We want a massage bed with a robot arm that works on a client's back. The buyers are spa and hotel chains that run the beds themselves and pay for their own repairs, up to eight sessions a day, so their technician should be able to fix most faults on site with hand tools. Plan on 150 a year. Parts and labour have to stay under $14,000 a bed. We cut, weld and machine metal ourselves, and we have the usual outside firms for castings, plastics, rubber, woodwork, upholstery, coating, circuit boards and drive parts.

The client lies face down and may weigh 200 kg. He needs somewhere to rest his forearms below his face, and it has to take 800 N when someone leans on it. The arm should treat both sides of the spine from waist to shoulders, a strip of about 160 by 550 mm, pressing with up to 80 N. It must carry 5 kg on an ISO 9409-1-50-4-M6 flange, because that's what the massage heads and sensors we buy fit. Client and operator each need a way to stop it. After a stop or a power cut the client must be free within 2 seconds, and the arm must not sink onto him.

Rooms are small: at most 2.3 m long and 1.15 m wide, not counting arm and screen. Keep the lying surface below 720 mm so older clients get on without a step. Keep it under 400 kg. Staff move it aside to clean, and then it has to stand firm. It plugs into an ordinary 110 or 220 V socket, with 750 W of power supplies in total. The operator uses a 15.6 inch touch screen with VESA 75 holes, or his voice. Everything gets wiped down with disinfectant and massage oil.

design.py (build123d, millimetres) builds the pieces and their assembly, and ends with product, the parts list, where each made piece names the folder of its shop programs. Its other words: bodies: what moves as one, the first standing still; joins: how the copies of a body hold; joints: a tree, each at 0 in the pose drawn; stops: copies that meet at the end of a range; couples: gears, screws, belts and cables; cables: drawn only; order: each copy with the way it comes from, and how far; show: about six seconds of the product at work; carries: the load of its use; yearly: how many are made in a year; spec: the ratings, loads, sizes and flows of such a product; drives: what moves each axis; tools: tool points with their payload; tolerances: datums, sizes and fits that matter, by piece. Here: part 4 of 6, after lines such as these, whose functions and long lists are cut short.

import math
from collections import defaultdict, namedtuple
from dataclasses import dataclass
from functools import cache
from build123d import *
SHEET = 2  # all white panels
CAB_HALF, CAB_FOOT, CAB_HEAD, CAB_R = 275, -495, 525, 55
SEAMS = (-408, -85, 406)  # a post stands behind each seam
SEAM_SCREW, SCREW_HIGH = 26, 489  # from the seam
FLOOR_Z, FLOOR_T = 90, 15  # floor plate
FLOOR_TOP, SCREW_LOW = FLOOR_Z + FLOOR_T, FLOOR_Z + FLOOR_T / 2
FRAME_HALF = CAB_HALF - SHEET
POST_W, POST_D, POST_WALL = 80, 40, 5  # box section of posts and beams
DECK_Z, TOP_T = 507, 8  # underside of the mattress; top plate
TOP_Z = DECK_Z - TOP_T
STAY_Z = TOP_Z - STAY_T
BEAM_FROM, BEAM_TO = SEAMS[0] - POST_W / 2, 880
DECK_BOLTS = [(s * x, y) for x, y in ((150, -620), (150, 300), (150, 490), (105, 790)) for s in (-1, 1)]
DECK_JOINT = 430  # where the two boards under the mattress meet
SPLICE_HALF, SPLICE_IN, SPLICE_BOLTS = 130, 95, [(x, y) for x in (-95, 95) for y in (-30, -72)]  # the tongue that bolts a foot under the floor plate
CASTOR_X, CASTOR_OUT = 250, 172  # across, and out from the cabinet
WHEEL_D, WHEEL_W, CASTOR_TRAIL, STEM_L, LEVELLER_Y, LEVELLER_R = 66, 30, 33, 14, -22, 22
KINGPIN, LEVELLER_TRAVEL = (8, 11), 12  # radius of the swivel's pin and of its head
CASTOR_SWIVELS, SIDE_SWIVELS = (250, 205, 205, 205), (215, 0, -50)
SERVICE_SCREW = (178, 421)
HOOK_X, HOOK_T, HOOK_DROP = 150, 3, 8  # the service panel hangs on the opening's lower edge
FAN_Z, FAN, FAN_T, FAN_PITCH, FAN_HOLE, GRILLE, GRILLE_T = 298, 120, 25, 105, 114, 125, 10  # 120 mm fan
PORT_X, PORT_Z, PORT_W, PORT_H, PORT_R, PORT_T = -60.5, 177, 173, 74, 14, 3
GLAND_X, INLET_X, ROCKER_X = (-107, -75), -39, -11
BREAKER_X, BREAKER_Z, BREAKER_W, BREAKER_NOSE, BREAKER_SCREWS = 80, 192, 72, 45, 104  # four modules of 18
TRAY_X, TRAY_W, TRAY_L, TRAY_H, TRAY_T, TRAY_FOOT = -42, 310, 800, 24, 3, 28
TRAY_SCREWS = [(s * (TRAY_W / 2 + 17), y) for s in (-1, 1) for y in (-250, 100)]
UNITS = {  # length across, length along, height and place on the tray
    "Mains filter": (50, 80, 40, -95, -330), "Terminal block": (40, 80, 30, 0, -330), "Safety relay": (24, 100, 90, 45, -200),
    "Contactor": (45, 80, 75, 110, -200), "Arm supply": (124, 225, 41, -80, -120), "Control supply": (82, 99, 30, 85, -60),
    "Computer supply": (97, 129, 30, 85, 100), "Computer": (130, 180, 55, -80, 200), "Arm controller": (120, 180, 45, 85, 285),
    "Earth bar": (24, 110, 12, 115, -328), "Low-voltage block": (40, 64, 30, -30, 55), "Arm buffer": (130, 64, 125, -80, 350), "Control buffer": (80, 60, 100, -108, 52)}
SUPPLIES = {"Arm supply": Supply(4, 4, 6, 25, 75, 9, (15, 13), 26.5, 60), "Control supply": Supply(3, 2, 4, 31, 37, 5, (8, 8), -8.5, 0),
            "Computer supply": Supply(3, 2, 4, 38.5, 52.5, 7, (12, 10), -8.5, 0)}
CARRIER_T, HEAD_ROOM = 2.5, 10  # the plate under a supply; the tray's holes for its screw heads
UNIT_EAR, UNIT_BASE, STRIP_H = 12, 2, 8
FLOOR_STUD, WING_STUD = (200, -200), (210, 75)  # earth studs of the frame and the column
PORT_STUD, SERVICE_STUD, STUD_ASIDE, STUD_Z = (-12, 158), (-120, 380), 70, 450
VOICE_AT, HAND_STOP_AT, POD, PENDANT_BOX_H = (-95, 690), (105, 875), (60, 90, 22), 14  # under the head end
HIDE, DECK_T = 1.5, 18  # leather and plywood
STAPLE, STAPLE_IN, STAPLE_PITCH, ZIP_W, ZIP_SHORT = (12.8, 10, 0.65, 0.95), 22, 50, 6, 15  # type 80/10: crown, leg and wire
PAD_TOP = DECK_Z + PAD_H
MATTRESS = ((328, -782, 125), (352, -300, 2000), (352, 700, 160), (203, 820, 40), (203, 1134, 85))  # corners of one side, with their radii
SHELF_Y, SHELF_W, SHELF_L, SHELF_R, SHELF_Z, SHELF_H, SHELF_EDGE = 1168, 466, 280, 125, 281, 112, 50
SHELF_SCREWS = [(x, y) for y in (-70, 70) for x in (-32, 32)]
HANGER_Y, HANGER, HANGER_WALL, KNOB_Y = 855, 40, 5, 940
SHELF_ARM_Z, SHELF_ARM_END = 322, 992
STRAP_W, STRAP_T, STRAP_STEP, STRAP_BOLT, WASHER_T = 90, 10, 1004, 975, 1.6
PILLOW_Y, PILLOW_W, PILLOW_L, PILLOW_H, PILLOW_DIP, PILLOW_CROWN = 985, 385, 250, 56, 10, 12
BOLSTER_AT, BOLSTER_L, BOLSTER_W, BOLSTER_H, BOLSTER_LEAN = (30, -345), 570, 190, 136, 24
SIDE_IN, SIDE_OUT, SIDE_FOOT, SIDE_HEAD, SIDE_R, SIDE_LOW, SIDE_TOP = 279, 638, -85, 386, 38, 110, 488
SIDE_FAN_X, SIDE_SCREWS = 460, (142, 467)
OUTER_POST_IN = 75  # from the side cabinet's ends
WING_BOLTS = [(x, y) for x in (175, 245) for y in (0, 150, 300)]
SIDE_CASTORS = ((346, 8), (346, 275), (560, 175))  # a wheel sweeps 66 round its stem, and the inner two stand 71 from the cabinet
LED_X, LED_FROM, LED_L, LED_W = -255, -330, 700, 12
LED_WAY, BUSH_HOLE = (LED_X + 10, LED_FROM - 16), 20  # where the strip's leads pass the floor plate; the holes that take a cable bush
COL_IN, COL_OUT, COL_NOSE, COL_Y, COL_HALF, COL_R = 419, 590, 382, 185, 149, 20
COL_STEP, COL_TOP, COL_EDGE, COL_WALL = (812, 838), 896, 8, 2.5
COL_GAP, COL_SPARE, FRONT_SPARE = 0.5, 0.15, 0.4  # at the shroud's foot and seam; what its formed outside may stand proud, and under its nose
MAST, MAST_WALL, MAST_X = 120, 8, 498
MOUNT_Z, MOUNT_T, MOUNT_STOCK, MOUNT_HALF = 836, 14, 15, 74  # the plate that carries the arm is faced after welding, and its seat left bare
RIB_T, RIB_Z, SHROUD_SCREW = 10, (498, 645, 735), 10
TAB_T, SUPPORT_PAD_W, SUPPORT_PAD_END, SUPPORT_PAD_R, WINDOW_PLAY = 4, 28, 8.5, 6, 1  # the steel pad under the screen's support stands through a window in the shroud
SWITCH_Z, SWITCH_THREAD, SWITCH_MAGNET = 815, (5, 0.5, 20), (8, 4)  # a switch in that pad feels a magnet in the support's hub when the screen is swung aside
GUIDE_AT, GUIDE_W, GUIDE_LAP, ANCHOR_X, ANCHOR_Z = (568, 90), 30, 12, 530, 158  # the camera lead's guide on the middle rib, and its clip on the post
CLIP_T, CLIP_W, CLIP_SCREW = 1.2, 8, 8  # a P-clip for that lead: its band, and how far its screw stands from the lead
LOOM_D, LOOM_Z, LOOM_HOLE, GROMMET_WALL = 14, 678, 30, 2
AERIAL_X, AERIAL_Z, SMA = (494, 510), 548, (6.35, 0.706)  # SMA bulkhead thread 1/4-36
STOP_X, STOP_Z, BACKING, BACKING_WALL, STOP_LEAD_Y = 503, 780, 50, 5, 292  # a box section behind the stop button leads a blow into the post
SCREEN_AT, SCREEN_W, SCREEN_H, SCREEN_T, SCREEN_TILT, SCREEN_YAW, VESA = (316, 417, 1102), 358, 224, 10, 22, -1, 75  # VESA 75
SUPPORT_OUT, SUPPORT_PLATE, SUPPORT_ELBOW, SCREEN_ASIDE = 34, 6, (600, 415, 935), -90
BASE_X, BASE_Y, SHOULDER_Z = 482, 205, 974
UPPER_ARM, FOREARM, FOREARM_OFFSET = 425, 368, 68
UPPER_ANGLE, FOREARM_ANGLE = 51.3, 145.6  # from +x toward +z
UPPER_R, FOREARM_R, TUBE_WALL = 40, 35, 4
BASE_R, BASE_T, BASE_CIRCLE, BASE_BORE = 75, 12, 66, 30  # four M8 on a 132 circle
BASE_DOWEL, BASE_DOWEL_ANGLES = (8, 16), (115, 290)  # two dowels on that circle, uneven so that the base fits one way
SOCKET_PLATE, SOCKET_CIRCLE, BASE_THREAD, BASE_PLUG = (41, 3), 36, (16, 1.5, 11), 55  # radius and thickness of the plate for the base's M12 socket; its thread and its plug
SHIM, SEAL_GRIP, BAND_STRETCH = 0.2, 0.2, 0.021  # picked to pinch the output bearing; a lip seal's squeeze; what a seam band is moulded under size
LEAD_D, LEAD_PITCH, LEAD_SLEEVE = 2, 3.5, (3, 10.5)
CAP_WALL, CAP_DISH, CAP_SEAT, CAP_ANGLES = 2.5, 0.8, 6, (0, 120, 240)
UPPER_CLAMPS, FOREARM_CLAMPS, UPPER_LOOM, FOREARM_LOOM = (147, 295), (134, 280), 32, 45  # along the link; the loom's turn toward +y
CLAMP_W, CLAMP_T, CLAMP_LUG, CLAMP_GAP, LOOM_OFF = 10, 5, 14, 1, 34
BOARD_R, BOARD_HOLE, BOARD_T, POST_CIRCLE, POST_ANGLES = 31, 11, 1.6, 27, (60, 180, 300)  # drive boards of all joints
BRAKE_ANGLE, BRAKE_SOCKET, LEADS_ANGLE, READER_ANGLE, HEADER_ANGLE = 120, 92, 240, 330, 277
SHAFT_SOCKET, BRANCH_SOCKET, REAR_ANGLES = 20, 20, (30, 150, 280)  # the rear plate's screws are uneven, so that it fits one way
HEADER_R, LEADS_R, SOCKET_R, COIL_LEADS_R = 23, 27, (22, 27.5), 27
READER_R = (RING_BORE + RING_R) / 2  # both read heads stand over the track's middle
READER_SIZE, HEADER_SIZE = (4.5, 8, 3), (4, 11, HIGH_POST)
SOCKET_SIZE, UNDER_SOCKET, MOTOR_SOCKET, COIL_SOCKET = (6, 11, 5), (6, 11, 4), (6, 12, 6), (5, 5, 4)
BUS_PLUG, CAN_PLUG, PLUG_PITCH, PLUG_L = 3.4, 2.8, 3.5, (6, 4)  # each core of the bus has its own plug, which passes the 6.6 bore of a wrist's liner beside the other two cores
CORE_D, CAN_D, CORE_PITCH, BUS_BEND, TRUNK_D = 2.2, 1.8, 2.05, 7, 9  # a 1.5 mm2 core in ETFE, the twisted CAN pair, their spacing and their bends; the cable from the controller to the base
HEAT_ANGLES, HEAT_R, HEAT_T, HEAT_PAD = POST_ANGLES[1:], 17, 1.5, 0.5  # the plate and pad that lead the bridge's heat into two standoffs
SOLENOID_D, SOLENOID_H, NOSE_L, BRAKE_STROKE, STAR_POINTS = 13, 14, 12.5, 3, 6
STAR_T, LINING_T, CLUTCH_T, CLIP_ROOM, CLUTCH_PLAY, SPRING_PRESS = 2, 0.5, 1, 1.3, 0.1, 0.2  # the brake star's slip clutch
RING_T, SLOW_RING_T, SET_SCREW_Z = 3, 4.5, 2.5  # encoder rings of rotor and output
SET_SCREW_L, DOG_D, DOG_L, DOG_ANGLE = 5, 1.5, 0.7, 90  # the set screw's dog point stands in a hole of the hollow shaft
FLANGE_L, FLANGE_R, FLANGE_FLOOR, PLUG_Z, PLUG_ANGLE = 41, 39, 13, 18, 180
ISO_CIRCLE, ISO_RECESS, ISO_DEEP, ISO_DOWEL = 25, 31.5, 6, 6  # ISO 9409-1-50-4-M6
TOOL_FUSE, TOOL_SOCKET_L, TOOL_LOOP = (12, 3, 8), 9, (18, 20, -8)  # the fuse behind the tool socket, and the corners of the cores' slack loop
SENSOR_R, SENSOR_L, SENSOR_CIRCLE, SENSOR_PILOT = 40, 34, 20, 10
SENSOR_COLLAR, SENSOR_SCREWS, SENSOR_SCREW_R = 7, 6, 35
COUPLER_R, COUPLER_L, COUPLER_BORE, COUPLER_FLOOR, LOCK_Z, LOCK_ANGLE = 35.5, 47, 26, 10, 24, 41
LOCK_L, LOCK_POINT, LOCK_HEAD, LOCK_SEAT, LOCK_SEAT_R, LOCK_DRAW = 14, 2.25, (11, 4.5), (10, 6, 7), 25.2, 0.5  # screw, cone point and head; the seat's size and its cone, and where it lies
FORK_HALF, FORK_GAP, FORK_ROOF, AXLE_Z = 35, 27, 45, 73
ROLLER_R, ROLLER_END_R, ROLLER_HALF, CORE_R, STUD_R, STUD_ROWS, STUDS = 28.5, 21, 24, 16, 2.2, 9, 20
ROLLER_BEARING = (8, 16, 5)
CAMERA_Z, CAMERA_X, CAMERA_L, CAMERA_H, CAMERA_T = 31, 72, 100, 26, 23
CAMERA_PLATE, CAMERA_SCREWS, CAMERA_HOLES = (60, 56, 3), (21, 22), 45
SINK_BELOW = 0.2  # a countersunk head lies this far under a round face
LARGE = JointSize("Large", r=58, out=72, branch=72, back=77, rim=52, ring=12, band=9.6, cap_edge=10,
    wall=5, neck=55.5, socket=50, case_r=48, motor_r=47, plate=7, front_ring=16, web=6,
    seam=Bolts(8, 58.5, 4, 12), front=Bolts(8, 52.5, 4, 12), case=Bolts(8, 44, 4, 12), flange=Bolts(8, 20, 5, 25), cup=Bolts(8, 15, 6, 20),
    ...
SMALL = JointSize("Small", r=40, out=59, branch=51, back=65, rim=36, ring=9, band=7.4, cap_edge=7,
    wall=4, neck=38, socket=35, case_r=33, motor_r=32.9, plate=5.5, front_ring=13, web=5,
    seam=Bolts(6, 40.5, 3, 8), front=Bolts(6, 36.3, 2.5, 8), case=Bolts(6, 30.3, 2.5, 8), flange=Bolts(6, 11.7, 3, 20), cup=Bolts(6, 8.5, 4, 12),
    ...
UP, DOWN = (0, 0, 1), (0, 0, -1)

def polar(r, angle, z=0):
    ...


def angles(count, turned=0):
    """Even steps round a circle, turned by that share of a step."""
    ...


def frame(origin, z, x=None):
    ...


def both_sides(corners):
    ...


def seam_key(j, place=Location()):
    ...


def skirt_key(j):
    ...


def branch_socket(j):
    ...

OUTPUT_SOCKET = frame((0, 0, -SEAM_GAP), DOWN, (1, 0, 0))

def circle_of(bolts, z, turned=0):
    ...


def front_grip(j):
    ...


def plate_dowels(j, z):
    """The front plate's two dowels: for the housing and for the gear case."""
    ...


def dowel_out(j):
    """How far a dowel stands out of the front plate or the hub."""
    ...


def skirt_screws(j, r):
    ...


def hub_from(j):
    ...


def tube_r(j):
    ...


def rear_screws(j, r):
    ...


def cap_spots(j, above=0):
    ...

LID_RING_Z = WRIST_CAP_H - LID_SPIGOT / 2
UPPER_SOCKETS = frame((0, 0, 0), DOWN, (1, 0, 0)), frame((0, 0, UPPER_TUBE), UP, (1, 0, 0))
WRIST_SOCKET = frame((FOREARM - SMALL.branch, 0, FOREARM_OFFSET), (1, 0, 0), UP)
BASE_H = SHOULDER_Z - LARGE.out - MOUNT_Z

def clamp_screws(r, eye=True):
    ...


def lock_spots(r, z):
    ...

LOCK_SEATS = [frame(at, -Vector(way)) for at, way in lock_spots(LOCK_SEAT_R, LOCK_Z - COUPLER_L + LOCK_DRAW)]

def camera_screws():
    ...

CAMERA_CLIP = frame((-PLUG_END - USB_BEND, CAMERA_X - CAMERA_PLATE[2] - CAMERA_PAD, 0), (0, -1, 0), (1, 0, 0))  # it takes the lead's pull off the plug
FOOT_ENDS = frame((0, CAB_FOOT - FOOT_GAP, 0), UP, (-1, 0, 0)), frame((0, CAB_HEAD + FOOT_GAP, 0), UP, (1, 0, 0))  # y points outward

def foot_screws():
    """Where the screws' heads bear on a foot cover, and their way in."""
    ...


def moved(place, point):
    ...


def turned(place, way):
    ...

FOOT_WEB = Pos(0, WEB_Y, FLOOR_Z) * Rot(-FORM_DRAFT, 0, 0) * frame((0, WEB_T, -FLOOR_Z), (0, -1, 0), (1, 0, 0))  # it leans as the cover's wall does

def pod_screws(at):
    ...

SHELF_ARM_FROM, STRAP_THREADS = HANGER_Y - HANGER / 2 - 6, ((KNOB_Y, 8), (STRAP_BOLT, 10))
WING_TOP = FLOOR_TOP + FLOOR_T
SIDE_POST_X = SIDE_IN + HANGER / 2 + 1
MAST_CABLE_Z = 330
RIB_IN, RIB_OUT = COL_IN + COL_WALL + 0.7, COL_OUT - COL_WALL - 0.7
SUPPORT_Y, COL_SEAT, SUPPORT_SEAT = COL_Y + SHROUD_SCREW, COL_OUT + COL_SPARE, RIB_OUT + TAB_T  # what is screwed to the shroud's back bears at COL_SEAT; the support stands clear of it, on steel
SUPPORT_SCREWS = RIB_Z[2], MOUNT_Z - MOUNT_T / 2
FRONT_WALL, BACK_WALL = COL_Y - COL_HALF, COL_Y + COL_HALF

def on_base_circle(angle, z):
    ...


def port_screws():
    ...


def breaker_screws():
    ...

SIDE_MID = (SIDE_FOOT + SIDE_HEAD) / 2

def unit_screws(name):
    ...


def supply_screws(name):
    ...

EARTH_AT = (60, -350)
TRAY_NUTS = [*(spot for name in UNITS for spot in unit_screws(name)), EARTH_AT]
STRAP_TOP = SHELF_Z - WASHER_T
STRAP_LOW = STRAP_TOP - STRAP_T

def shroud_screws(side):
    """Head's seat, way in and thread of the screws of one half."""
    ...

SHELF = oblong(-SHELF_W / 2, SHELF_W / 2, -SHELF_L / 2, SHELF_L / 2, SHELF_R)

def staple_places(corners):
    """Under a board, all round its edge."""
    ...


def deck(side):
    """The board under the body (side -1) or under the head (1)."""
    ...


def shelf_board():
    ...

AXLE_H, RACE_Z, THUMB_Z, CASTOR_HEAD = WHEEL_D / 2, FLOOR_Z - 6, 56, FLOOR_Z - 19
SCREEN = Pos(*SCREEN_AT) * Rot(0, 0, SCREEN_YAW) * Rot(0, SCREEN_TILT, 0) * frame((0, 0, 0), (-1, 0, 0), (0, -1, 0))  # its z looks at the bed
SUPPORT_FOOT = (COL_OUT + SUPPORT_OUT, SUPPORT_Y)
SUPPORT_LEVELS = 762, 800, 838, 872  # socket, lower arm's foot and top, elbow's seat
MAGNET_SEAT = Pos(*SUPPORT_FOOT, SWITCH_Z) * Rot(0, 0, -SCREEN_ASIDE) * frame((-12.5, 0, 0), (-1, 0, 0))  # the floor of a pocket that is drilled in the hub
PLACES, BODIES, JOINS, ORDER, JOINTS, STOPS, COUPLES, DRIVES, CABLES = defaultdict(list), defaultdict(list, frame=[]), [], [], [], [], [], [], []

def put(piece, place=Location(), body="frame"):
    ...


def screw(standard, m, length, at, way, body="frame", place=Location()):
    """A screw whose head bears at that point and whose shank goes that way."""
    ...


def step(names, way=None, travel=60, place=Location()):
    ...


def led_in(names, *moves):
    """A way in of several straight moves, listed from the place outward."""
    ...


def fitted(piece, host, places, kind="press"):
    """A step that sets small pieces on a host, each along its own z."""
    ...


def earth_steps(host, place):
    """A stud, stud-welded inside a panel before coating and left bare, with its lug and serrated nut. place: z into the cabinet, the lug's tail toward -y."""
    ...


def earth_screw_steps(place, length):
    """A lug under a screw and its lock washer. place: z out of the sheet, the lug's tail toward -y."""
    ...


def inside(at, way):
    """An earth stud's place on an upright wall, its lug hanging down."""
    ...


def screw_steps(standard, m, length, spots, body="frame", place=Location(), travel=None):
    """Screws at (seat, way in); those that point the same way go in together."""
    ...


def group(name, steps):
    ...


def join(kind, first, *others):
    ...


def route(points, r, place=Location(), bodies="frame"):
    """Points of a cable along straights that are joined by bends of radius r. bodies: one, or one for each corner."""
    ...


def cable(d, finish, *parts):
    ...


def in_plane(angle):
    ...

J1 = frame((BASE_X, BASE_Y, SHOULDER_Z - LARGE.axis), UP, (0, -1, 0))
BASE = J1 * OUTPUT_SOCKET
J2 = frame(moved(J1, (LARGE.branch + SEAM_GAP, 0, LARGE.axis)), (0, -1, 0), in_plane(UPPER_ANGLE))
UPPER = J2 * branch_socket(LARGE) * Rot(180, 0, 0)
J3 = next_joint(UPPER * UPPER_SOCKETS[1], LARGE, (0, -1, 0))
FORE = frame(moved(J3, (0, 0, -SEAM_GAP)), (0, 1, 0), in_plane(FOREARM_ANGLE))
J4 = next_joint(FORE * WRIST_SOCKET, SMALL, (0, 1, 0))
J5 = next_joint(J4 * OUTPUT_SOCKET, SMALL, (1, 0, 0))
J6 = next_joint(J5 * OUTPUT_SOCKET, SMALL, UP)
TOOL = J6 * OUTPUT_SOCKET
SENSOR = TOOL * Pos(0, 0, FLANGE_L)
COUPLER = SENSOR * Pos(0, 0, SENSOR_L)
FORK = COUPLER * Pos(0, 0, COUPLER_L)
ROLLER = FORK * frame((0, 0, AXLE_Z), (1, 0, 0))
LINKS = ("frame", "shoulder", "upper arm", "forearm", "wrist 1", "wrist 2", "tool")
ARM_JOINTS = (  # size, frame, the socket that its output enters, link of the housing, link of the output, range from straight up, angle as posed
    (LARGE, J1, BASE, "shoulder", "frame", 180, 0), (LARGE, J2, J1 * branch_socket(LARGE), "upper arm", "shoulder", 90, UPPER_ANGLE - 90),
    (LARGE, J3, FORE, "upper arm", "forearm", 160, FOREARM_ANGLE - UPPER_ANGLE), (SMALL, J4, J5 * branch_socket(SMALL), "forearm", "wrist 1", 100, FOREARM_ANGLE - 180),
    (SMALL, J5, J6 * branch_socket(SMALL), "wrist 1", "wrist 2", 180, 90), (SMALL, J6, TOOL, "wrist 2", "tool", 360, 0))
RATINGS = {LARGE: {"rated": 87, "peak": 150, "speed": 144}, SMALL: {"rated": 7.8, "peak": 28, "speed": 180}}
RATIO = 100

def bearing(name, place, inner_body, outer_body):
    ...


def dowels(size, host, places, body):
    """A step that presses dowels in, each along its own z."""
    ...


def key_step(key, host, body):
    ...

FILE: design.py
def build_brake(number, j, at, rotor):
    """The star and its slip clutch; returns the steps that stack them on the rotor shaft."""
    n, body, steps = j.name, f"brake star {number}", []
    on_rotor = lambda piece, z: put(f"{n} {piece}", at * Pos(0, 0, z), rotor)
    star = put(f"{n} brake star", at * Pos(0, 0, j.star_from), body)
    for side, plate_z, lining_z in ((UP, j.clutch_from, j.star_from - LINING_T), (DOWN, j.clip_from - CLUTCH_T, j.star_from + STAR_T)):
        plate, lining = on_rotor("clutch plate", plate_z), on_rotor("clutch lining", lining_z)
        join("glue", plate, lining)
        ORDER.append(group(f"{plate} with its lining", [step(plate), step(lining, side, 10, at)]))
        steps.append(f"@{plate} with its lining")
    JOINTS.append({"name": f"clutch {number}", "type": "hinge", "on": rotor, "moves": body, "at": [round(v, 3) for v in at.position], "axis": list(turned(at, UP)), "holds_by": [lining, star]})
    return [*(step(names, UP, 40, at) for names in (on_rotor("wave spring", j.wave_from), steps[0], star, steps[1])), {"put": [on_rotor("circlip", j.clip_from)], "in_place": "opened"}]


def build_joint(number, j, at, socket, own, out):
    """One cartridge, built aside and screwed into its housing. own: the link of the housing; out: the link that the output is fast to."""
    n, rotor, tag = j.name, f"rotor {number}", f"J{number}"
    output = socket * OUTPUT_SOCKET.inverse()  # the output's parts are clocked to their socket
    front = lambda names, travel=40: step(names, DOWN, travel, at)
    rear = lambda names, travel=130: step(names, UP, travel, at)
    ring_of = lambda bolts, z, way, turn, body, place, travel=None: screw_steps("ISO4762", bolts.m, bolts.length, [(p, way) for p in circle_of(bolts, z, turn)], body, place, travel)

    hub, case = put(f"{n} output hub", output, out), put(f"{n} gear case", at, own)
    rollers = bearing(f"{n} output bearing", at * Pos(0, 0, j.bearing_from), out, own)
    plate, cup, tube = put(f"{n} front plate", at, own), put(f"{n} flexspline", output, out), put(f"{n} hollow shaft", output, out)
    spline, cam = put(f"{n} circular spline", at, own), put(f"{n} wave generator", at, rotor)
    motor, shaft = put(f"{n} motor case", at, own), put(f"{n} rotor shaft", at, rotor)
    near = bearing(f"{n} front bearing", at * Pos(0, 0, j.motor_from), rotor, own)
    far = bearing(f"{n} rear bearing", at * Pos(0, 0, j.rear_seat), rotor, own)
    steady = bearing(f"{n} shaft bearing", at * Pos(0, 0, j.steady_from), out, rotor)  # only its outer ring is pressed
    retainer = put(f"{n} retaining ring", at * Pos(0, 0, j.motor_from - j.snap.t), rotor)
    keepers = [put(f"{n} keeper screw", at * frame(spot, DOWN), own) for spot in circle_of(j.keeper, j.motor_from)]
    stator, magnets, back = put(f"{n} stator", at, own), put(f"{n} rotor", at, rotor), put(f"{n} rear plate", at, own)
    clutch = build_brake(number, j, at, rotor)
    brake_at = at * Pos(polar(j.pin_circle, BRAKE_ANGLE, j.rear_to))
    brake = put(f"{n} brake solenoid", brake_at, own), put(f"{n} brake pin", brake_at, f"brake pin {number}")
    shim = put(f"{n} bearing shim", at * Pos(0, 0, j.bearing_from - SHIM), own)
    set_at = output * frame(polar(tube_r(j) - DOG_L + SET_SCREW_L, DOG_ANGLE, j.ring_z + SET_SCREW_Z), polar(1, DOG_ANGLE))
    fast_ring, slow_ring = put("Rotor encoder ring", at * Pos(0, 0, j.ring_from), rotor), put(f"{n} output encoder ring", output * Pos(0, 0, j.ring_z), out)
    control, power = put("Control board", at * Pos(0, 0, j.control_z), own), put("Power board", at * Pos(0, 0, j.power_z), own)
    round_axis = lambda piece, r, angle, z: put(piece, at * Rot(0, 0, angle) * Pos(r, 0, z), own)
    readers = round_axis("Rotor read head", READER_R, READER_ANGLE, j.control_z - READER_SIZE[2]), round_axis("Output read head", READER_R, READER_ANGLE, j.control_z + BOARD_T)
    header, shaft_socket = round_axis("Board header", HEADER_R, HEADER_ANGLE, j.control_z + BOARD_T), round_axis("Shaft socket", SOCKET_R[0], SHAFT_SOCKET, j.power_z + BOARD_T)
    sockets = [round_axis(piece, r, angle, j.power_z - size[2]) for piece, r, angle, size in
               (("Branch socket", SOCKET_R[1], BRANCH_SOCKET, UNDER_SOCKET), ("Motor socket", LEADS_R, LEADS_ANGLE, MOTOR_SOCKET), ("Brake socket", COIL_LEADS_R, BRAKE_SOCKET, COIL_SOCKET))]
    cooler, pad = put("Heat plate", at * Pos(0, 0, j.power_z - HEAT_PAD - HEAT_T), own), put("Heat pad", at * Pos(0, 0, j.power_z - HEAT_PAD), own)
    posts = lambda piece, z, spots: [put(piece, at * Pos(polar(POST_CIRCLE, angle, z)), own) for angle in spots]
    board_screws = lambda length, spots: screw_steps("ISO4762", 3, length, [(polar(POST_CIRCLE, angle, j.power_z + BOARD_T), DOWN) for angle in spots], own, at)
    housing, seal, flange = put(f"{n} housing", at, own), put(f"{n} lip seal", at, own), put(f"{n} output flange", output, out)
    liner, bush = put(f"{n} shaft liner", output, out), round_axis("Lead sleeve", j.leads_r, LEADS_ANGLE, j.rear_from)

    join("press", shaft, near[0], far[0], steady[1], cam)
    join("press", hub, rollers[0], cup)
    join("press", case, rollers[1], spline)
    join("press", motor, near[1], spline)
    join("glue", back, bush)
    join("press", plate, seal)
    join("glue", shaft, magnets, fast_ring)
    join("glue", motor, stator)
    join("glue", tube, liner)
    join("solder", control, *readers, header)
    join("solder", power, shaft_socket, *sockets)
    ORDER.extend([
        group(f"{tag} hub", [step(hub), dowels(j.dowel, hub, [output * Pos(j.dowel_r, 0, hub_from(j) - dowel_out(j))], out), front(rollers)]),
        group(f"{tag} front plate", [step(plate), dowels(j.dowel, plate, [at * Pos(spot) for spot in plate_dowels(j, 0)], own)]),
        group(f"{tag} rotor", [step(shaft), front(near), {"put": [retainer], "in_place": "opened"}]),
        group(f"{tag} motor", [
            step(motor), front(f"@{tag} rotor", j.rear_to), front(keepers), front(cam), *ring_of(j.cam, j.spline_from, UP, 0, rotor, at), rear(stator), rear(magnets), *clutch,
            rear(far), rear(back), rear(bush), *screw_steps("ISO10642", 3, 8, rear_screws(j, j.motor_r - SINK_BELOW), own, at), rear(brake), rear(steady), rear(fast_ring),
            rear(posts("Short standoff", j.rear_to, POST_ANGLES))]),
        group(f"{tag} control board", [step(control), front(readers[0], 10), rear([readers[1], header], 15)]),
        group(f"{tag} power board", [step(power), rear(shaft_socket, 10), front(sockets, 15)]),
        group(f"{tag} cartridge", [
            step(case), key_step(skirt_key(j)._replace(place=at * skirt_key(j).place), case, own), front(f"@{tag} hub"), front(shim), front(f"@{tag} front plate"),
            *ring_of(j.case, j.plate - front_grip(j), UP, 0, own, at), rear(cup), rear(tube), *ring_of(j.cup, j.clamp_to, DOWN, 0, out, output),
            rear(spline), *ring_of(j.spline, j.spline_to, DOWN, 0.5, own, at), rear(f"@{tag} motor"), *screw_steps("ISO10642", 3, 8, skirt_screws(j, j.motor_r - SINK_BELOW), own, at),
            rear(f"@{tag} control board"), rear(slow_ring), step(put("Set screw", set_at, out), UP, 15, set_at),
            rear(posts("Long standoff", j.control_z + BOARD_T, POST_ANGLES[:1]) + posts("Short standoff", j.control_z + BOARD_T, HEAT_ANGLES)), rear(cooler), rear(pad),
            rear(f"@{tag} power board"), *board_screws(6, POST_ANGLES[:1]), *board_screws(8, HEAT_ANGLES)]),
        group(f"{tag} flange", [step(flange), key_step(seam_key(j, socket), flange, out)]),
        group(tag, [step(housing), front(f"@{tag} cartridge", j.top), *ring_of(j.front, j.plate - front_grip(j), UP, 0.5, own, at), front(seal), front(f"@{tag} flange"),
                    *ring_of(j.flange, -j.web, UP, 0.5, out, output), front(liner, j.top)])])

    axis, centre = Vector(turned(at, UP)), [round(v, 3) for v in at.position]
    housing_moves = LINKS.index(own) > LINKS.index(out)
    JOINTS.insert(-1, {"name": rotor, "type": "hinge", "on": own, "moves": rotor, "at": centre, "axis": list(axis * (-1 if housing_moves else 1))})
    JOINTS.append({"name": f"brake {number}", "type": "slide", "on": own, "moves": f"brake pin {number}", "at": [round(v, 3) for v in brake_at.position], "axis": list(-axis),
                   "range": [0, BRAKE_STROKE], "holds_by": list(brake)})
    STOPS.extend({"joint": f"brake {number}", "at": end, "between": list(brake)} for end in (0, BRAKE_STROKE))
    COUPLES.append({"follows": rotor, "drive": tag, "ratio": -RATIO, "between": [cam, cup], "unit": True})
    DRIVES.append({"joint": tag, "by": [stator, magnets], **RATINGS[j], "brake": True})
    for k, colour in zip((-1, 0, 1), ("red", "yellow", "blue")):  # motor phases
        run = [(j.leads_r, j.stack_to + j.winding), *[(j.leads_r, j.rear_to + 4.1), (LEADS_R, j.rear_to + 9.5)] * (j.leads_r != LEADS_R), (LEADS_R, j.power_z - MOTOR_SOCKET[2])]
        cable(LEAD_D, f"{colour} plastic", route([(r, k * LEAD_PITCH, z) for r, z in run], 3.1 * LEAD_D, at * Rot(0, 0, LEADS_ANGLE), own))
    for k, colour in ((-1, "red"), (1, "black")):  # brake coil
        level, r = j.power_z - COIL_SOCKET[2] / 2, j.pin_circle + k
        plug = moved(Rot(0, 0, BRAKE_SOCKET), (COIL_LEADS_R + k, COIL_SOCKET[1] / 2, level))
        cable(1, f"{colour} plastic", route([polar(r, BRAKE_ANGLE, j.rear_to + SOLENOID_H), polar(r, BRAKE_ANGLE, level), plug], 3.1, at, own))


def close_seam(j, socket, body, what, aside=False):
    """The bright ring goes on the socket's neck, the spigot into the socket, the screws through both, and the rubber band is stretched over them. aside: the socket is on what comes."""
    ring = put(f"{j.name} seam ring", socket, body)
    spots = [(polar(j.neck - SINK_BELOW, angle, j.seam_z), polar(-1, angle)) for angle in angles(j.seam.count, 0.5)]
    if aside:
        ORDER.extend([group(f"{ring} on its neck", [step(what), step(ring, DOWN, 20, socket)]), step(f"@{ring} on its neck", UP, 30, socket)])
    else:
        ORDER.extend([step(ring, DOWN, 20, socket), step(what, DOWN, 30, socket)])
    ORDER.extend([*screw_steps("ISO10642", j.seam.m, j.seam.length, spots, body, socket), {"put": [put(f"{j.name} seam band", socket, body)], "in_place": "opened"}])


def close_cap(j, at, body, piece):
    ORDER.extend([step(put(piece, at, body), UP, 50, at), *screw_steps("ISO4762", j.cap.m, j.cap.length, [(spot, DOWN) for spot in cap_spots(j, CAP_SEAT)], body, at, 50)])


def twisted(k, place, start, end, socket, first, last):
    """Core k along the z of place. The three lie side by side along its y, and turn until they lie along the socket's y. first, last: the bodies at the two ends."""
    x, y, _ = turned(place.inverse() * socket, (0, 1, 0))
    turn, count, way = math.degrees(math.atan2(-x, y)), 4, turned(place, UP if end > start else DOWN)
    spots = [moved(place, polar(k * CORE_PITCH, 90 + turn * n / count, start + (end - start) * n / count)) for n in range(count + 1)]
    return [[last if 2 * n > count else first, [round(v, 2) for v in at], [round(v, 4) for v in way]] for n, at in enumerate(spots)]


def through_shaft(k, j, at, socket, own, out):
    """Core k of the bus from a joint's shaft socket down its hollow shaft, as far as the output flange's well."""
    place, level, plug = at * Rot(0, 0, SHAFT_SOCKET), j.power_z + BOARD_T + SOCKET_SIZE[2] / 2, SOCKET_R[0] - SOCKET_SIZE[0] / 2 - PLUG_L[0]
    return route([(plug, k * PLUG_PITCH, level), (0, k * CORE_PITCH, level), (0, k * CORE_PITCH, j.control_z)], BUS_BEND, place, own) + twisted(k, place, j.rear_from, -j.web, socket, own, out)


def through_branch(k, j, at, own):
    """Core k of the bus from a joint's branch socket down between motor case and housing, to the middle of the branch's mouth."""
    gap, y = (j.motor_r + j.r - j.wall) / 2, k * CORE_PITCH
    under = [(SOCKET_R[1], k * PLUG_PITCH, j.power_z - UNDER_SOCKET[2] - PLUG_L[1]), (SOCKET_R[1], k * PLUG_PITCH, j.rear_to + (5 if j is LARGE else 7.6)), (gap, y, j.rear_to + 3.3), (gap, y, j.rear_to - 6 - y / 3)]
    mouth = [(gap + 1.5, y, j.axis + 11 - y / 3), (gap + 1.5, y, j.axis), (j.branch - j.ring + 3, y, j.axis)]
    return route([*(moved(Rot(0, 0, BRANCH_SOCKET), spot) for spot in under), *mouth], BUS_BEND, at, own)


def loom_clamp(piece, r, place, body, face):
    """Two like halves and three screws; returns the loom's point on that face of its eye."""
    halves = put(piece, place, body), put(piece, place * Rot(180, 0, 0), body)
    lug = CLAMP_GAP / 2 + CLAMP_T
    ORDER.extend([step(halves[0], (0, 1, 0), 60, place), step(halves[1], (0, -1, 0), 60, place),
                  *screw_steps("ISO4762", 3, 16, [((x, -lug, 0), (0, 1, 0)) for x in clamp_screws(r)], body, place),
                  step([put("Clamp nut", place * frame((x, lug, 0), (0, 1, 0)), body) for x in clamp_screws(r)], (0, 1, 0), 10, place)])
    return [body, [round(v, 2) for v in moved(place, (r + LOOM_OFF, 0, face * CLAMP_W / 2))], [round(v, 4) for v in turned(place, UP)]]


def castor(at, swivel):
    number, place = len(PLACES["Castor wheel"]) + 1, Pos(*at[:2]) * Rot(0, 0, swivel)
    fork, wheel, foot = f"castor {number}", f"castor wheel {number}", f"castor foot {number}"
    axle, leveller = place * frame((0, CASTOR_TRAIL, AXLE_H), (1, 0, 0)), place * Pos(0, LEVELLER_Y)
    jack = [put("Castor thumb wheel", leveller, fork), put("Castor foot", leveller, foot)]
    JOINTS.extend([{"name": fork, "type": "hinge", "on": "frame", "moves": fork, "at": list(place.position), "axis": list(UP)},
                   {"name": wheel, "type": "hinge", "on": fork, "moves": wheel, "at": list(axle.position), "axis": list(turned(axle, UP))},
                   {"name": foot, "type": "slide", "on": fork, "moves": foot, "at": list(leveller.position), "axis": list(DOWN), "range": [0, LEVELLER_TRAVEL], "holds_by": jack}])
    STOPS.extend({"joint": foot, "at": end, "between": jack} for end in (0, LEVELLER_TRAVEL))
    return step([put("Castor stem", place), put("Castor body", place, fork), *jack, put("Castor wheel", axle, wheel)], DOWN, 30)


# ---- Frame, MIG welded ----
floor, top = put("Floor plate", Pos(0, 0, FLOOR_Z)), put("Top plate", Pos(0, 0, TOP_Z))
posts = [put("Post", Pos(side * (FRAME_HALF - POST_D / 2), y, FLOOR_TOP) * Rot(0, 0, 90 - 90 * side)) for side in (-1, 1) for y in SEAMS]
ALONG = lambda y, z: frame((0, y, z), (0, 1, 0), (1, 0, 0))
BEAM_Z = TOP_Z - POST_D / 2
beam, hanger = put("Spine", ALONG(BEAM_FROM, BEAM_Z)), put("Shelf hanger", Pos(0, HANGER_Y, SHELF_ARM_Z + HANGER))
crosses = [put("Cross beam", frame((side * POST_W / 2, y, BEAM_Z), (side, 0, 0), (0, 1, 0))) for side in (-1, 1) for y in SEAMS]
arm, strip = put("Shelf arm", ALONG(SHELF_ARM_FROM, SHELF_ARM_Z + HANGER / 2)), put("Light strip", Pos(LED_X, LED_FROM + LED_L / 2, FLOOR_Z) * Rot(0, 180, 0))
join("weld", floor, *posts)
head_stays = [put("Head stay", Pos(0, 0, STAY_Z)), put("Head stay", Pos(0, 0, TOP_Z) * Rot(0, 180, 0))]
join("weld", top, *posts, beam, *crosses, *head_stays)
join("weld", beam, *crosses, *head_stays)
for upright, cross in zip(posts, crosses):
    join("weld", upright, cross)
join("weld", hanger, beam, arm)
join("glue", floor, strip)
ORDER += [step(floor), step(posts, UP), group("top", [step(top), step(beam, DOWN), step(crosses, DOWN), step(head_stays, DOWN), step(hanger, DOWN), step(arm, DOWN)]), step("@top", UP, 200), step(strip, DOWN, 20),
          fitted("Cable bush", floor, [Pos(*LED_WAY, FLOOR_TOP)]), *earth_steps(floor, Pos(*FLOOR_STUD, FLOOR_TOP)),
          *(fitted("Spine plug", beam, [place]) for place in (ALONG(BEAM_FROM, BEAM_Z) * Rot(0, 180, 0), ALONG(BEAM_TO, BEAM_Z)))]

# ---- Supplies and controls on their tray ----
TRAY = Pos(TRAY_X, 0, FLOOR_TOP)
steps = [step(shelf := put("Equipment tray", TRAY)), fitted("Clinch nut", shelf, [TRAY * frame((x, y, TRAY_H - TRAY_T), DOWN) for x, y in TRAY_NUTS])]
for name, (*_, x, y) in UNITS.items():
    base = TRAY * Pos(x, y, TRAY_H)
    if name in SUPPLIES:
        parts = [put(piece, base * Pos(0, 0, CARRIER_T) * Rot(0, 0, -90)) for piece in (name, f"{name} terminal cover")]
        ORDER.append(group(name.lower(), [step(put(f"{name} carrier", base)), step(parts, UP),
                                          *screw_steps("ISO7380", SUPPLIES[name].m, SUPPLIES[name].screw, [((*at, 0), UP) for at in supply_screws(name)], place=base)]))
        unit = f"@{name.lower()}"
    else:
        unit = [put(piece, base) for piece in (name, "Filter terminals")[:1 + (name == "Mains filter")]]
    steps += [step(unit, UP),
              *screw_steps("ISO4762", 4, 8, [((*at, TRAY_H + (CARRIER_T if name in SUPPLIES else UNIT_BASE)), DOWN) for at in unit_screws(name)], place=TRAY)]
steps += earth_screw_steps(TRAY * Pos(*EARTH_AT, TRAY_H), 8)
ORDER += [group("tray", steps), step("@tray", (0, -1, 0), 1200), *screw_steps("ISO4762", 5, 12, [((x, y, TRAY_T), DOWN) for x, y in TRAY_SCREWS], place=TRAY)]


def panel_screws(side, *rows):
    return screw_steps("ISO7380", 5, 10, [((side * CAB_HALF, y, z), (-side, 0, 0)) for y in rows for z in (SCREW_LOW, SCREW_HIGH)])


def fit_panel(piece, side, start, end):
    place = frame((side * CAB_HALF - SHEET * (side > 0), 0, 0), (1, 0, 0), (0, 1, 0))
    copy = put(piece, place)
    ORDER.extend([group(f"{copy} with its stud", [step(copy), *earth_steps(copy, inside((side * FRAME_HALF, start + STUD_ASIDE, STUD_Z), (-side, 0, 0)))]),
                  step(f"@{copy} with its stud", (side, 0, 0), 30), *panel_screws(side, start + SEAM_SCREW, end - SEAM_SCREW)])


def fan_steps(place):
    """A fan behind a panel and its grille in front; place: on the panel's outside, z outward."""
    corners = [((a * FAN_PITCH / 2, b * FAN_PITCH / 2, -SHEET - FAN_T), UP) for a in (-1, 1) for b in (-1, 1)]
    return [step(put("Fan", place * Pos(0, 0, -SHEET - FAN_T)), DOWN, 30, place), step(put("Fan grille", place), UP, 20, place), *screw_steps("ISO4762", 4, 35, corners, place=place)]


# ---- Column, MIG welded, and bolted to the frame through the arm-side panel ----
fit_panel("Window panel", 1, *SEAMS[1:])
fit_panel("Short panel", 1, *SEAMS[:2])
wing, column = put("Wing plate", Pos(0, 0, FLOOR_TOP)), put("Column post", Pos(MAST_X, BASE_Y, WING_TOP))
pads = [put("Castor pad", Pos(x, y, FLOOR_Z)) for x, y in SIDE_CASTORS]
stays = [*(put("Side post", Pos(SIDE_POST_X, y, WING_TOP) * Rot(0, 0, turn)) for y, turn in ((SIDE_FOOT + SHEET + HANGER / 2, 0), (SIDE_HEAD - SHEET - HANGER / 2, 180))),
         *(put("Side post", Pos(SIDE_OUT - SHEET - 1 - HANGER / 2, y, WING_TOP)) for y in (SIDE_FOOT + OUTER_POST_IN, SIDE_HEAD - OUTER_POST_IN))]
ribs, mount = [put("Column rib", Pos(0, 0, z - RIB_T / 2)) for z in RIB_Z], put("Arm plate", Pos(0, 0, MOUNT_Z - MOUNT_T))
side_top, backing = put("Side lid", Pos(0, 0, SIDE_TOP - SHEET)), put("Stop backing", frame((STOP_X, BASE_Y + MAST / 2, STOP_Z), (0, 1, 0), (1, 0, 0)))
support_seat, guide = put("Support pad", frame((RIB_OUT, 0, 0), (1, 0, 0), (0, 1, 0))), put("Lead guide", Pos(*GUIDE_AT, RIB_Z[1] + RIB_T / 2))
ANCHOR = frame((ANCHOR_X, BASE_Y - MAST / 2, ANCHOR_Z), (0, -1, 0), (-1, 0, 0))
join("weld", support_seat, ribs[2], mount)
join("weld", ribs[1], guide)
join("weld", wing, column, *pads, *stays)
join("weld", side_top, *stays)
join("weld", column, *ribs, mount, backing)

ORDER += [group("column", [step(wing), step(pads, DOWN), step([column, *stays], UP), step(side_top, UP, 400), *(step(rib, UP, 400) for rib in ribs), step(mount, UP),
                           step(support_seat, (1, 0, 0)), step(guide, (0, -1, 0)), step(backing, (0, 1, 0)),
                           dowels(BASE_DOWEL, mount, [frame(on_base_circle(angle, MOUNT_Z + BASE_DOWEL[1] / 2), DOWN) for angle in BASE_DOWEL_ANGLES], "frame"),
                           fitted("Guide bush", guide, [Pos(*GUIDE_AT, RIB_Z[1] + RIB_T / 2 + TAB_T)]), step(put("Lead clip", ANCHOR), UP, 20, ANCHOR),
                           *screw_steps("ISO4762", 3, 8, [((CLIP_SCREW, 0, 2 * CLIP_T), DOWN)], place=ANCHOR),
                           fitted("Cable bush", backing, [frame((STOP_X, STOP_LEAD_Y, STOP_Z - BACKING / 2), DOWN)]), *earth_steps(wing, Pos(*WING_STUD, WING_TOP)),
                           fitted("Cable bush", column, [frame((MAST_X - MAST / 2, BASE_Y, MAST_CABLE_Z), (-1, 0, 0))]), *(castor(at, swivel) for at, swivel in zip(SIDE_CASTORS, SIDE_SWIVELS))]),
          step("@column", (1, 0, 0), 200), led_in([screw("ISO4762", 10, 30, (x, y, WING_TOP), DOWN) for x, y in WING_BOLTS], (0, 0, 200), (-600, 0, 0))]
skirt = put("Side skirt", Pos(SIDE_OUT, SIDE_MID) * Rot(0, 0, 90))  # it slides off sideways with its fan, under the lid
SIDE_FAN = frame((SIDE_FAN_X, SIDE_FOOT, FAN_Z), (0, -1, 0), UP)
ORDER += [group("side cabinet", [step(skirt), *earth_steps(skirt, inside((SIDE_OUT - SHEET, SIDE_FOOT + 2 * STUD_ASIDE, STUD_Z), (-1, 0, 0))), *fan_steps(SIDE_FAN)]), step("@side cabinet", (1, 0, 0), 380),
          *screw_steps("ISO7380", 5, 10, [((SIDE_POST_X, y, z), (0, way, 0)) for y, way in ((SIDE_FOOT, 1), (SIDE_HEAD, -1)) for z in SIDE_SCREWS])]

# ---- End covers, service panel and feet ----
ends = put("Foot end cover", Pos(0, CAB_FOOT)), put("Head end cover", Pos(0, CAB_HEAD) * Rot(0, 0, 180))
ORDER += [group("foot end", [step(ends[0]), *earth_steps(ends[0], inside((CAB_HALF - STUD_ASIDE, CAB_FOOT + SHEET, STUD_Z), (0, 1, 0))),
                             fitted("Clinch nut", ends[0], [frame((s * SERVICE_SCREW[0], CAB_FOOT + SHEET, SERVICE_SCREW[1]), (0, 1, 0)) for s in (-1, 1)])]), step("@foot end", (0, -1, 0), 400),
          group("head end", [step(ends[1]), *earth_steps(ends[1], inside((STUD_ASIDE - CAB_HALF, CAB_HEAD - SHEET, STUD_Z), (0, -1, 0)))]), led_in("@head end", (0, 200, 0), (0, 0, -POST_D - 5), (-600, 0, 0))]
for piece, at, under in (("Voice module", VOICE_AT, TOP_Z), ("Pendant box", HAND_STOP_AT, STAY_Z)):
    ORDER += [step(put(piece, Pos(*at, under) * Rot(0, 180, 0)), DOWN), *screw_steps("ISO4762", 4, 8, [((x, y, under - UNIT_BASE), UP) for x, y in pod_screws(at)])]
for side in (-1, 1):
    ORDER += panel_screws(side, SEAMS[0] - SEAM_SCREW, SEAMS[-1] + SEAM_SCREW)
for k, end in enumerate(FOOT_ENDS):
    plate, tongue = put("Foot plate", end * Pos(0, 0, FLOOR_Z)), put("Foot tongue", end * Pos(0, 0, FLOOR_Z - FLOOR_T))
    web = put("Foot web", end * FOOT_WEB)
    join("weld", plate, tongue, web)
    wheels = [castor(moved(end, (side * CASTOR_X, CASTOR_OUT, 0)), CASTOR_SWIVELS[2 * k + (side > 0)]) for side in (-1, 1)]
    ORDER += [group(f"foot {k + 1}", [step(plate), step(tongue, DOWN), step(web, DOWN), *wheels]), step(f"@foot {k + 1}", (0, 1, 0), 400, end),
              led_in([screw("ISO4762", 10, 30, (x, y, FLOOR_TOP), DOWN, place=end) for x, y in SPLICE_BOLTS], (0, 0, 200), turned(end, (0, -230, 0)), (-500, 0, 0)),
              step(put("Foot cover", end), UP, 95), *screw_steps("ISO7380", 5, 10, foot_screws(), place=end)]
SERVICE = frame((0, CAB_FOOT, 0), (0, -1, 0), (1, 0, 0))  # x across, y up, z outward
PORTS, BREAKER = SERVICE * Pos(0, PORT_Z, SHEET + PORT_T), SERVICE * Pos(BREAKER_X + 4, BREAKER_Z)
ports = put("Port plate", SERVICE * Pos(0, 0, SHEET))
inlet, rocker = put("Mains inlet", PORTS * Pos(INLET_X, 0)), put("Mains switch", PORTS * Pos(ROCKER_X, 0))
breaker, bracket = put("Breaker", BREAKER), put("Breaker bracket", BREAKER * Rot(0, 180, 0))
service, BACK = put("Service panel", SERVICE), SERVICE * Rot(0, 180, 0)
hooks = [put("Panel hook", frame((s * HOOK_X - HOOK_T / 2, CAB_FOOT, 0), (1, 0, 0), (0, 1, 0))) for s in (-1, 1)]
join("snap", ports, inlet, rocker)
join("weld", service, *hooks)
ORDER += [group("ports", [step(ports), *earth_steps(ports, SERVICE * Pos(*PORT_STUD, SHEET) * Rot(180, 0, -90)),
                          step([inlet, rocker, *(put("Cable gland", PORTS * Pos(x, 0)) for x in GLAND_X)], UP, 30, SERVICE),
                          step([put("Gland nut", PORTS * Pos(x, 0, -PORT_T - 5)) for x in GLAND_X], DOWN, 20, SERVICE)]),
          group("breaker bracket", [step(bracket), fitted("Clinch nut", bracket, [BACK * Pos(-x, z, SHEET) for x, z in breaker_screws()])]),
          group("service panel", [step(service), step(hooks, DOWN, 20, SERVICE), *earth_steps(service, inside(moved(SERVICE, (*SERVICE_STUD, 0)), (0, 1, 0))),
                                  fitted("Clinch nut", service, [BACK * Pos(-x, z) for x, z in port_screws()]), step("@ports", UP, 40, SERVICE),
                                  *screw_steps("ISO7380", 4, 8, [((x, z, SHEET + PORT_T), DOWN) for x, z in port_screws()], place=SERVICE),
                                  step([breaker, put("Breaker lever", BREAKER)], DOWN, 40, SERVICE), step("@breaker bracket", DOWN, 60, SERVICE),
                                  *screw_steps("ISO7380", 4, 6, [((x, z, SHEET), DOWN) for x, z in breaker_screws()], place=SERVICE), *fan_steps(SERVICE * Pos(0, FAN_Z, SHEET))]),
          led_in("@service panel", (0, 0, HOOK_DROP + 1), (0, -70, 0)), *screw_steps("ISO7380", 4, 6, [((s * SERVICE_SCREW[0], SERVICE_SCREW[1], SHEET), DOWN) for s in (-1, 1)], place=SERVICE)]

# ---- The arm, from the base out ----
for number, (j, at, socket, own, out, swing, posed) in enumerate(ARM_JOINTS, 1):
    JOINTS.append({"name": f"J{number}", "type": "hinge", "on": LINKS[number - 1], "moves": LINKS[number], "at": [round(v, 3) for v in at.position], "axis": list(turned(at, UP)),
                   "range": [round(-swing - posed, 1), round(swing - posed, 1)]})
    build_joint(number, j, at, socket, own, out)
next(joint for joint in JOINTS if joint["name"] == "J1")["after"] = {"screen swivel": SCREEN_ASIDE}  # the whole turn needs the screen swung aside
BASE_PLATE = BASE * Pos(0, 0, BASE_H - BASE_T - SOCKET_PLATE[1])
BASE_LUG = BASE_PLATE * frame((SOCKET_CIRCLE, 0, 0), DOWN, (1, 0, 0))
ORDER += [group("base socket", [step(put("Socket plate", BASE_PLATE)), step(put("Base socket", BASE_PLATE * Pos(0, 0, SOCKET_PLATE[1])), UP, 20, BASE),
                                step(put("Base socket nut", BASE_PLATE * Pos(0, 0, -3)), DOWN, 15, BASE)]),
          group("arm base", [step(put("Arm base", BASE)), step("@base socket", DOWN, 2 * BASE_H, BASE), *earth_screw_steps(BASE_LUG, 12),
                             *screw_steps("ISO4762", 4, 12, [((-SOCKET_CIRCLE, 0, 0), UP)], place=BASE_PLATE)]),
          step("@arm base", UP), *screw_steps("ISO4762", 8, 25, [(polar(BASE_CIRCLE, angle, BASE_H - BASE_T), UP) for angle in angles(4, 0.5)], place=BASE, travel=70)]
upper, fore = put("Upper arm", UPPER, "upper arm"), put("Forearm", FORE, "forearm")
TOOL_SOCKET = TOOL * frame(polar(FLANGE_R, PLUG_ANGLE, PLUG_Z), polar(1, PLUG_ANGLE))
FUSE_X = TOOL_SOCKET_L + TOOL_FUSE[0] - FLANGE_R  # its free end
tool_socket, fuse = put("Tool socket", TOOL_SOCKET, "tool"), put("Tool fuse", TOOL * Pos(FUSE_X - TOOL_FUSE[0] / 2, -(CORE_D + TOOL_FUSE[1]) / 2, PLUG_Z - TOOL_FUSE[2] / 2), "tool")
join("solder", tool_socket, fuse)
ORDER += [group("upper tube", [step(upper), *(key_step(seam_key(LARGE, UPPER * socket), upper, "upper arm") for socket in UPPER_SOCKETS)]),
          group("forearm tube", [step(fore), key_step(seam_key(SMALL, FORE * WRIST_SOCKET), fore, "forearm")]),
          group("tool flange", [step(put("Tool flange", TOOL, "tool")), step(tool_socket, UP, 20, TOOL_SOCKET), step(fuse, DOWN, 30, TOOL)])]
close_seam(LARGE, BASE, "frame", "@J1")
close_seam(LARGE, J1 * branch_socket(LARGE), "shoulder", "@J2")
close_seam(LARGE, J2 * branch_socket(LARGE), "upper arm", "@upper tube")
close_seam(LARGE, J3 * branch_socket(LARGE), "upper arm", "@J3", True)
close_seam(LARGE, FORE, "forearm", "@forearm tube", True)
for at, body, what in ((J4, "forearm", "@J4"), (J5, "wrist 1", "@J5"), (J6, "wrist 2", "@J6")):
    close_seam(SMALL, at * branch_socket(SMALL), body, what, True)
close_seam(SMALL, TOOL, "tool", "@tool flange", True)
for j, at, _, own, *_ in ARM_JOINTS:
    close_cap(j, at, own, "Wrist cap" if at is J6 else f"{j.name} cap")
lid, lid_ring = put("Wrist lid", J6, "wrist 2"), put("Lid ring", J6 * Pos(0, 0, LID_RING_Z), "wrist 2")
join("press", lid_ring, lid, "Wrist cap-1")  # the ring lies in the lid's groove, and its squeeze in the cap holds the lid by friction
ORDER += [group("wrist lid", [step(lid), {"put": [lid_ring], "in_place": "opened"}]), step("@wrist lid", UP, 20)]

# ---- Camera, force sensor and massage head ----
CAMERA_RING = TOOL * Pos(0, 0, CAMERA_Z) * Rot(0, 0, -90)
CAMERA = CAMERA_RING * frame((0, CAMERA_X, 0), (0, 1, 0), (1, 0, 0))
halves, lug = (put("Camera clamp", CAMERA_RING, "tool"), put("Camera strap", CAMERA_RING * Rot(180, 0, 0), "tool")), CLAMP_GAP / 2 + CLAMP_T
ORDER += [step(halves[0], (0, 1, 0), 60, CAMERA_RING), step(halves[1], (0, -1, 0), 60, CAMERA_RING),
          *screw_steps("ISO4762", 3, 16, [((x, -lug, 0), (0, 1, 0)) for x in clamp_screws(FLANGE_R, False)], "tool", CAMERA_RING),
          step([put("Clamp nut", CAMERA_RING * frame((x, lug, 0), (0, 1, 0)), "tool") for x in clamp_screws(FLANGE_R, False)], (0, 1, 0), 10, CAMERA_RING),
          group("camera", [step(put("Camera plate", CAMERA * Pos(0, 0, -CAMERA_PLATE[2]), "tool")), step([put(piece, CAMERA, "tool") for piece in ("Camera", "Camera window", "Camera plug")], UP, 10, CAMERA),
                           *screw_steps("ISO10642", 3, 8, [((s * CAMERA_HOLES / 2, 0, SINK_BELOW - CAMERA_PLATE[2]), UP) for s in (-1, 1)], "tool", CAMERA)]),
          step("@camera", UP, 20, CAMERA), step([put("Camera screw", CAMERA * Pos(x, y), "tool") for x, y in camera_screws()], UP, 30, CAMERA),
          *(step(put(piece, CAMERA_RING * CAMERA_CLIP * place, "tool"), UP, 15, CAMERA_RING * CAMERA_CLIP) for piece, place in (("Lead clip", Location()), ("Camera screw", Pos(CLIP_SCREW, 0, 2 * CLIP_T)))),
          step([put("Force sensor", SENSOR, "tool"), *(put("Sensor screw", SENSOR * Pos(polar(SENSOR_SCREW_R, angle)), "tool") for angle in angles(SENSOR_SCREWS))], DOWN, 20),
          *screw_steps("ISO4762", 6, 20, [(polar(ISO_CIRCLE, angle, 10), DOWN) for angle in angles(4, 0.5)], "tool", SENSOR, 50),
          step(put("Coupler", COUPLER, "tool"), DOWN, 20), *screw_steps("ISO4762", 5, 16, [(polar(SENSOR_CIRCLE, angle, COUPLER_FLOOR), DOWN) for angle in angles(4)], "tool", COUPLER, 60)]
core, tyre, axle = put("Roller core", ROLLER, "roller"), put("Roller tyre", ROLLER, "roller"), put("Roller axle", ROLLER, "tool")
races = [bearing("Roller bearing", ROLLER * Pos(0, 0, z), "tool", "roller") for z in (-ROLLER_HALF, ROLLER_HALF - ROLLER_BEARING[2])]
head, seats = put("Fork", FORK, "tool"), [put("Lock seat", FORK * seat, "tool") for seat in LOCK_SEATS]
lock_r = LOCK_SEAT_R - LOCK_SEAT[2] / 2 + LOCK_DRAW + 3 - LOCK_POINT + LOCK_L  # under the head of a screw whose point bears on its seat's flank
join("glue", head, *seats)
join("overmould", tyre, core)
join("glue", core, races[0][1], races[1][1])
join("glue", axle, races[0][0], races[1][0])
ORDER += [group("roller", [step(core), step(tyre, UP, 60, ROLLER), step(races[0], DOWN, 20, ROLLER), step(axle, UP, 60, ROLLER), step(races[1], UP, 20, ROLLER)]),
          group("head", [step(head), *(step(seat, UP, 15, FORK * place) for seat, place in zip(seats, LOCK_SEATS)), step("@roller", DOWN),
                         *screw_steps("ISO7380", 4, 16, [((0, 0, s * FORK_HALF), (0, 0, -s)) for s in (-1, 1)], "tool", ROLLER)]),
          step("@head", DOWN, 40), *(step(put("Lock pin", COUPLER * frame(at, -Vector(way), Vector(way).cross(Vector(UP))), "tool"), -Vector(way), 20, COUPLER) for at, way in lock_spots(lock_r, LOCK_Z))]
JOINTS.append({"name": "roller", "type": "hinge", "on": "tool", "moves": "roller", "at": [round(v, 3) for v in ROLLER.position], "axis": [1, 0, 0]})


def clamp_frame(origin, angle, along, outward, turn):
    side = in_plane(angle + outward) * math.cos(math.radians(turn)) + Vector(0, math.sin(math.radians(turn)), 0)
    return frame(Vector(origin) + in_plane(angle) * along, in_plane(angle), side)


LOOM = [*(loom_clamp("Upper arm clamp", UPPER_R, clamp_frame(moved(J2, (0, 0, LARGE.axis)), UPPER_ANGLE, along, -90, UPPER_LOOM), "upper arm", face) for along, face in zip(UPPER_CLAMPS, (-1, 1))),
        *(loom_clamp("Forearm clamp", FOREARM_R, clamp_frame(moved(FORE, (0, 0, FOREARM_OFFSET)), FOREARM_ANGLE, along, -90, FOREARM_LOOM), "forearm", face) for along, face in zip(FOREARM_CLAMPS, (-1, 1)))]
for (body, at, way), piece in zip(LOOM[::2], ("Upper arm clamp", "Forearm clamp")):
    wrap = put("Spiral wrap", frame(at, way), body)
    join("clamp", wrap, f"{piece}-1", f"{piece}-3")
    ORDER.append({"put": [wrap], "in_place": "wound"})

# ---- Shroud and screen ----
steps = [step(put("Foot-side shroud"))]
for piece, x in zip(("Wi-Fi aerial", "Bluetooth aerial"), AERIAL_X):
    place = frame((x, FRONT_WALL - COL_SPARE, AERIAL_Z), (0, -1, 0), (1, 0, 0))
    ORDER.append(group(piece.lower(), [step(put(piece, place)), step(put("Aerial nut", place), DOWN, 15, place)]))
    steps += [step(f"@{piece.lower()}", UP, 20, place), step(put("Aerial nut", place * Pos(0, 0, -COL_WALL - COL_SPARE - 2)), DOWN, 15, place)]
STOP = frame((STOP_X, BACK_WALL + COL_SPARE, STOP_Z), (0, 1, 0))
ORDER += [group("foot-side shroud", steps), step("@foot-side shroud", (0, -1, 0), 160), step(put("Grommet", frame((COL_SEAT, COL_Y, LOOM_Z), (1, 0, 0))), (0, 1, 0), 40),
          group("head-side shroud", [step(put("Head-side shroud")), step(put("Stop button", STOP), UP, 60, STOP), step(put("Stop button nut", STOP * Pos(0, 0, -COL_WALL - COL_SPARE - 5.1)), DOWN, 50, STOP)]),
          step("@head-side shroud", (0, 1, 0), 160)]
for at, way, m in shroud_screws(-1) + shroud_screws(1):
    ORDER += screw_steps("ISO7380", m, 2 * m if m == 4 else 12, [(at, way)])
ORDER += [step(put("Swivel switch", frame((SUPPORT_SEAT - 0.2, SUPPORT_Y, SWITCH_Z), (1, 0, 0))), (1, 0, 0), 30),
          step(put("Support foot"), (1, 0, 0), 30), *screw_steps("ISO7380", 5, 20, [((SUPPORT_SEAT + SUPPORT_PLATE, SUPPORT_Y, z), (-1, 0, 0)) for z in SUPPORT_SCREWS], travel=60),
          *(step([put(piece, body="screen"), put(f"{piece} cover", body="screen"), put("Support ring", Pos(*at[:2], z), "screen")], UP, 50)
            for piece, at, z in (("Support arm", SUPPORT_FOOT, SUPPORT_LEVELS[1]), ("Support boom", SUPPORT_ELBOW, SUPPORT_LEVELS[3]))),
          step(magnet := put("Swivel magnet", MAGNET_SEAT, "screen"), UP, 15, MAGNET_SEAT),
          step(put("Screen", SCREEN, "screen"), UP, 20, SCREEN), *screw_steps("ISO7380", 4, 8, [((a * VESA / 2, b * VESA / 2, -SCREEN_T - 3), UP) for a in (-1, 1) for b in (-1, 1)], "screen", SCREEN)]
join("glue", "Support arm-1", magnet)
# The screen stands over the bed to be set. The switch closes within 30 degrees of the screen's place aside, where the arm clears it at every point of a massage
JOINTS.append({"name": "screen swivel", "type": "hinge", "on": "frame", "moves": "screen", "at": [*SUPPORT_FOOT, SUPPORT_LEVELS[1]], "axis": list(UP), "range": [2 * SCREEN_ASIDE, 0],
               "holds_by": ["Support foot-1", "Support arm-1"]})


# ---- Upholstery ----
def upholster(name, place, boards, m, staples):
    """Tee nuts in the boards and foam glued on them; the sewn cover is drawn over all and stapled underneath."""
    foam, cover, steps = put(f"{name} foam", place), put(f"{name} cover", place), []
    panels = [put(piece, place) for piece in (f"{name} border", "Face lining")[:1 + (name == "Mattress")]]
    for piece, (*_, holes) in boards:
        board = put(piece, place * Pos(0, 0, HIDE))
        nuts = [put(f"Tee nut M{m}", place * Pos(0, 0, HIDE) * Pos(hole.at)) for hole in holes]
        join("press", board, *nuts)
        join("glue", board, foam)
        steps += [step(board, UP, 30), step(nuts, UP, 20)]
    join("sew", cover, *panels)
    ORDER.extend([group(f"{name.lower()} cover", [step(cover), step(panels, DOWN, 20)]),
                  group(name.lower(), [*steps, step(foam, UP, 20), step(f"@{name.lower()} cover", UP, 160), step([put("Staple", place * spot) for spot in staples], DOWN, 15)]),
                  step(f"@{name.lower()}", UP, 30)])
    return cover


def cushion(name, place):
    """Body, ends, base and zip are sewn together, round the foam."""
    foam, cover, base, fastener = (put(f"{name} {piece}", place) for piece in ("foam", "cover", "base", "zip"))
    ends = [put(f"{name} end", place * Rot(0, 0, turn)) for turn in (0, 180)]
    join("sew", cover, *ends, base)
    join("sew", base, fastener)
    ORDER.extend([group(f"{name.lower()} cover", [step(cover), step(ends[0], (1, 0, 0), 20), step(ends[1], (-1, 0, 0), 20)]),
                  group(name.lower(), [step(foam), step(f"@{name.lower()} cover", UP, 160), step(base, DOWN, 20), step(fastener, DOWN, 20)]), step(f"@{name.lower()}", UP, 30)])
    return cover


mattress = upholster("Mattress", Pos(0, 0, DECK_Z - HIDE), [("Deck", deck(-1)), ("Head deck", deck(1))], 8,
                     [spot for spot in staple_places(both_sides(MATTRESS)) if abs(spot.position.Y - DECK_JOINT) > STAPLE[0]])
for row in sorted({y for _, y in DECK_BOLTS}):
    ORDER.append(led_in([screw("ISO4762", 8, 25, (x, y, TOP_Z), UP) for x, y in DECK_BOLTS if y == row], (0, 0, -80), (0, -190 * (CAB_HEAD > row > DECK_JOINT), 0), (-600, 0, 0)))
ORDER += [step(put("Shelf strap"), DOWN, 20), *screw_steps("ISO4762", 10, 25, [((0, STRAP_BOLT, SHELF_ARM_Z - STRAP_T), UP)]), step(put("Shelf knob", frame((0, KNOB_Y, SHELF_ARM_Z - STRAP_T), DOWN)), DOWN, 25)]
ORDER.append(step([put("Shelf washer", Pos(x, SHELF_Y + y, STRAP_TOP)) for x, y in SHELF_SCREWS], UP, 20))
upholster("Shelf", Pos(0, SHELF_Y, SHELF_Z - HIDE), [("Shelf board", shelf_board())], 6,
          [spot for spot in staple_places(SHELF) if spot.position.Y > 0 or abs(spot.position.X) > STRAP_W / 2 + STAPLE[0]])
ORDER += screw_steps("ISO4762", 6, 25, [((x, SHELF_Y + y, STRAP_LOW), UP) for x, y in SHELF_SCREWS])
fit_panel("Short panel", -1, *SEAMS[:2])
fit_panel("Long panel", -1, *SEAMS[1:])
for name, at in (("Pillow", (0, PILLOW_Y)), ("Bolster", BOLSTER_AT)):
    join("rests", cushion(name, Pos(*at, PAD_TOP - HIDE)), mattress)
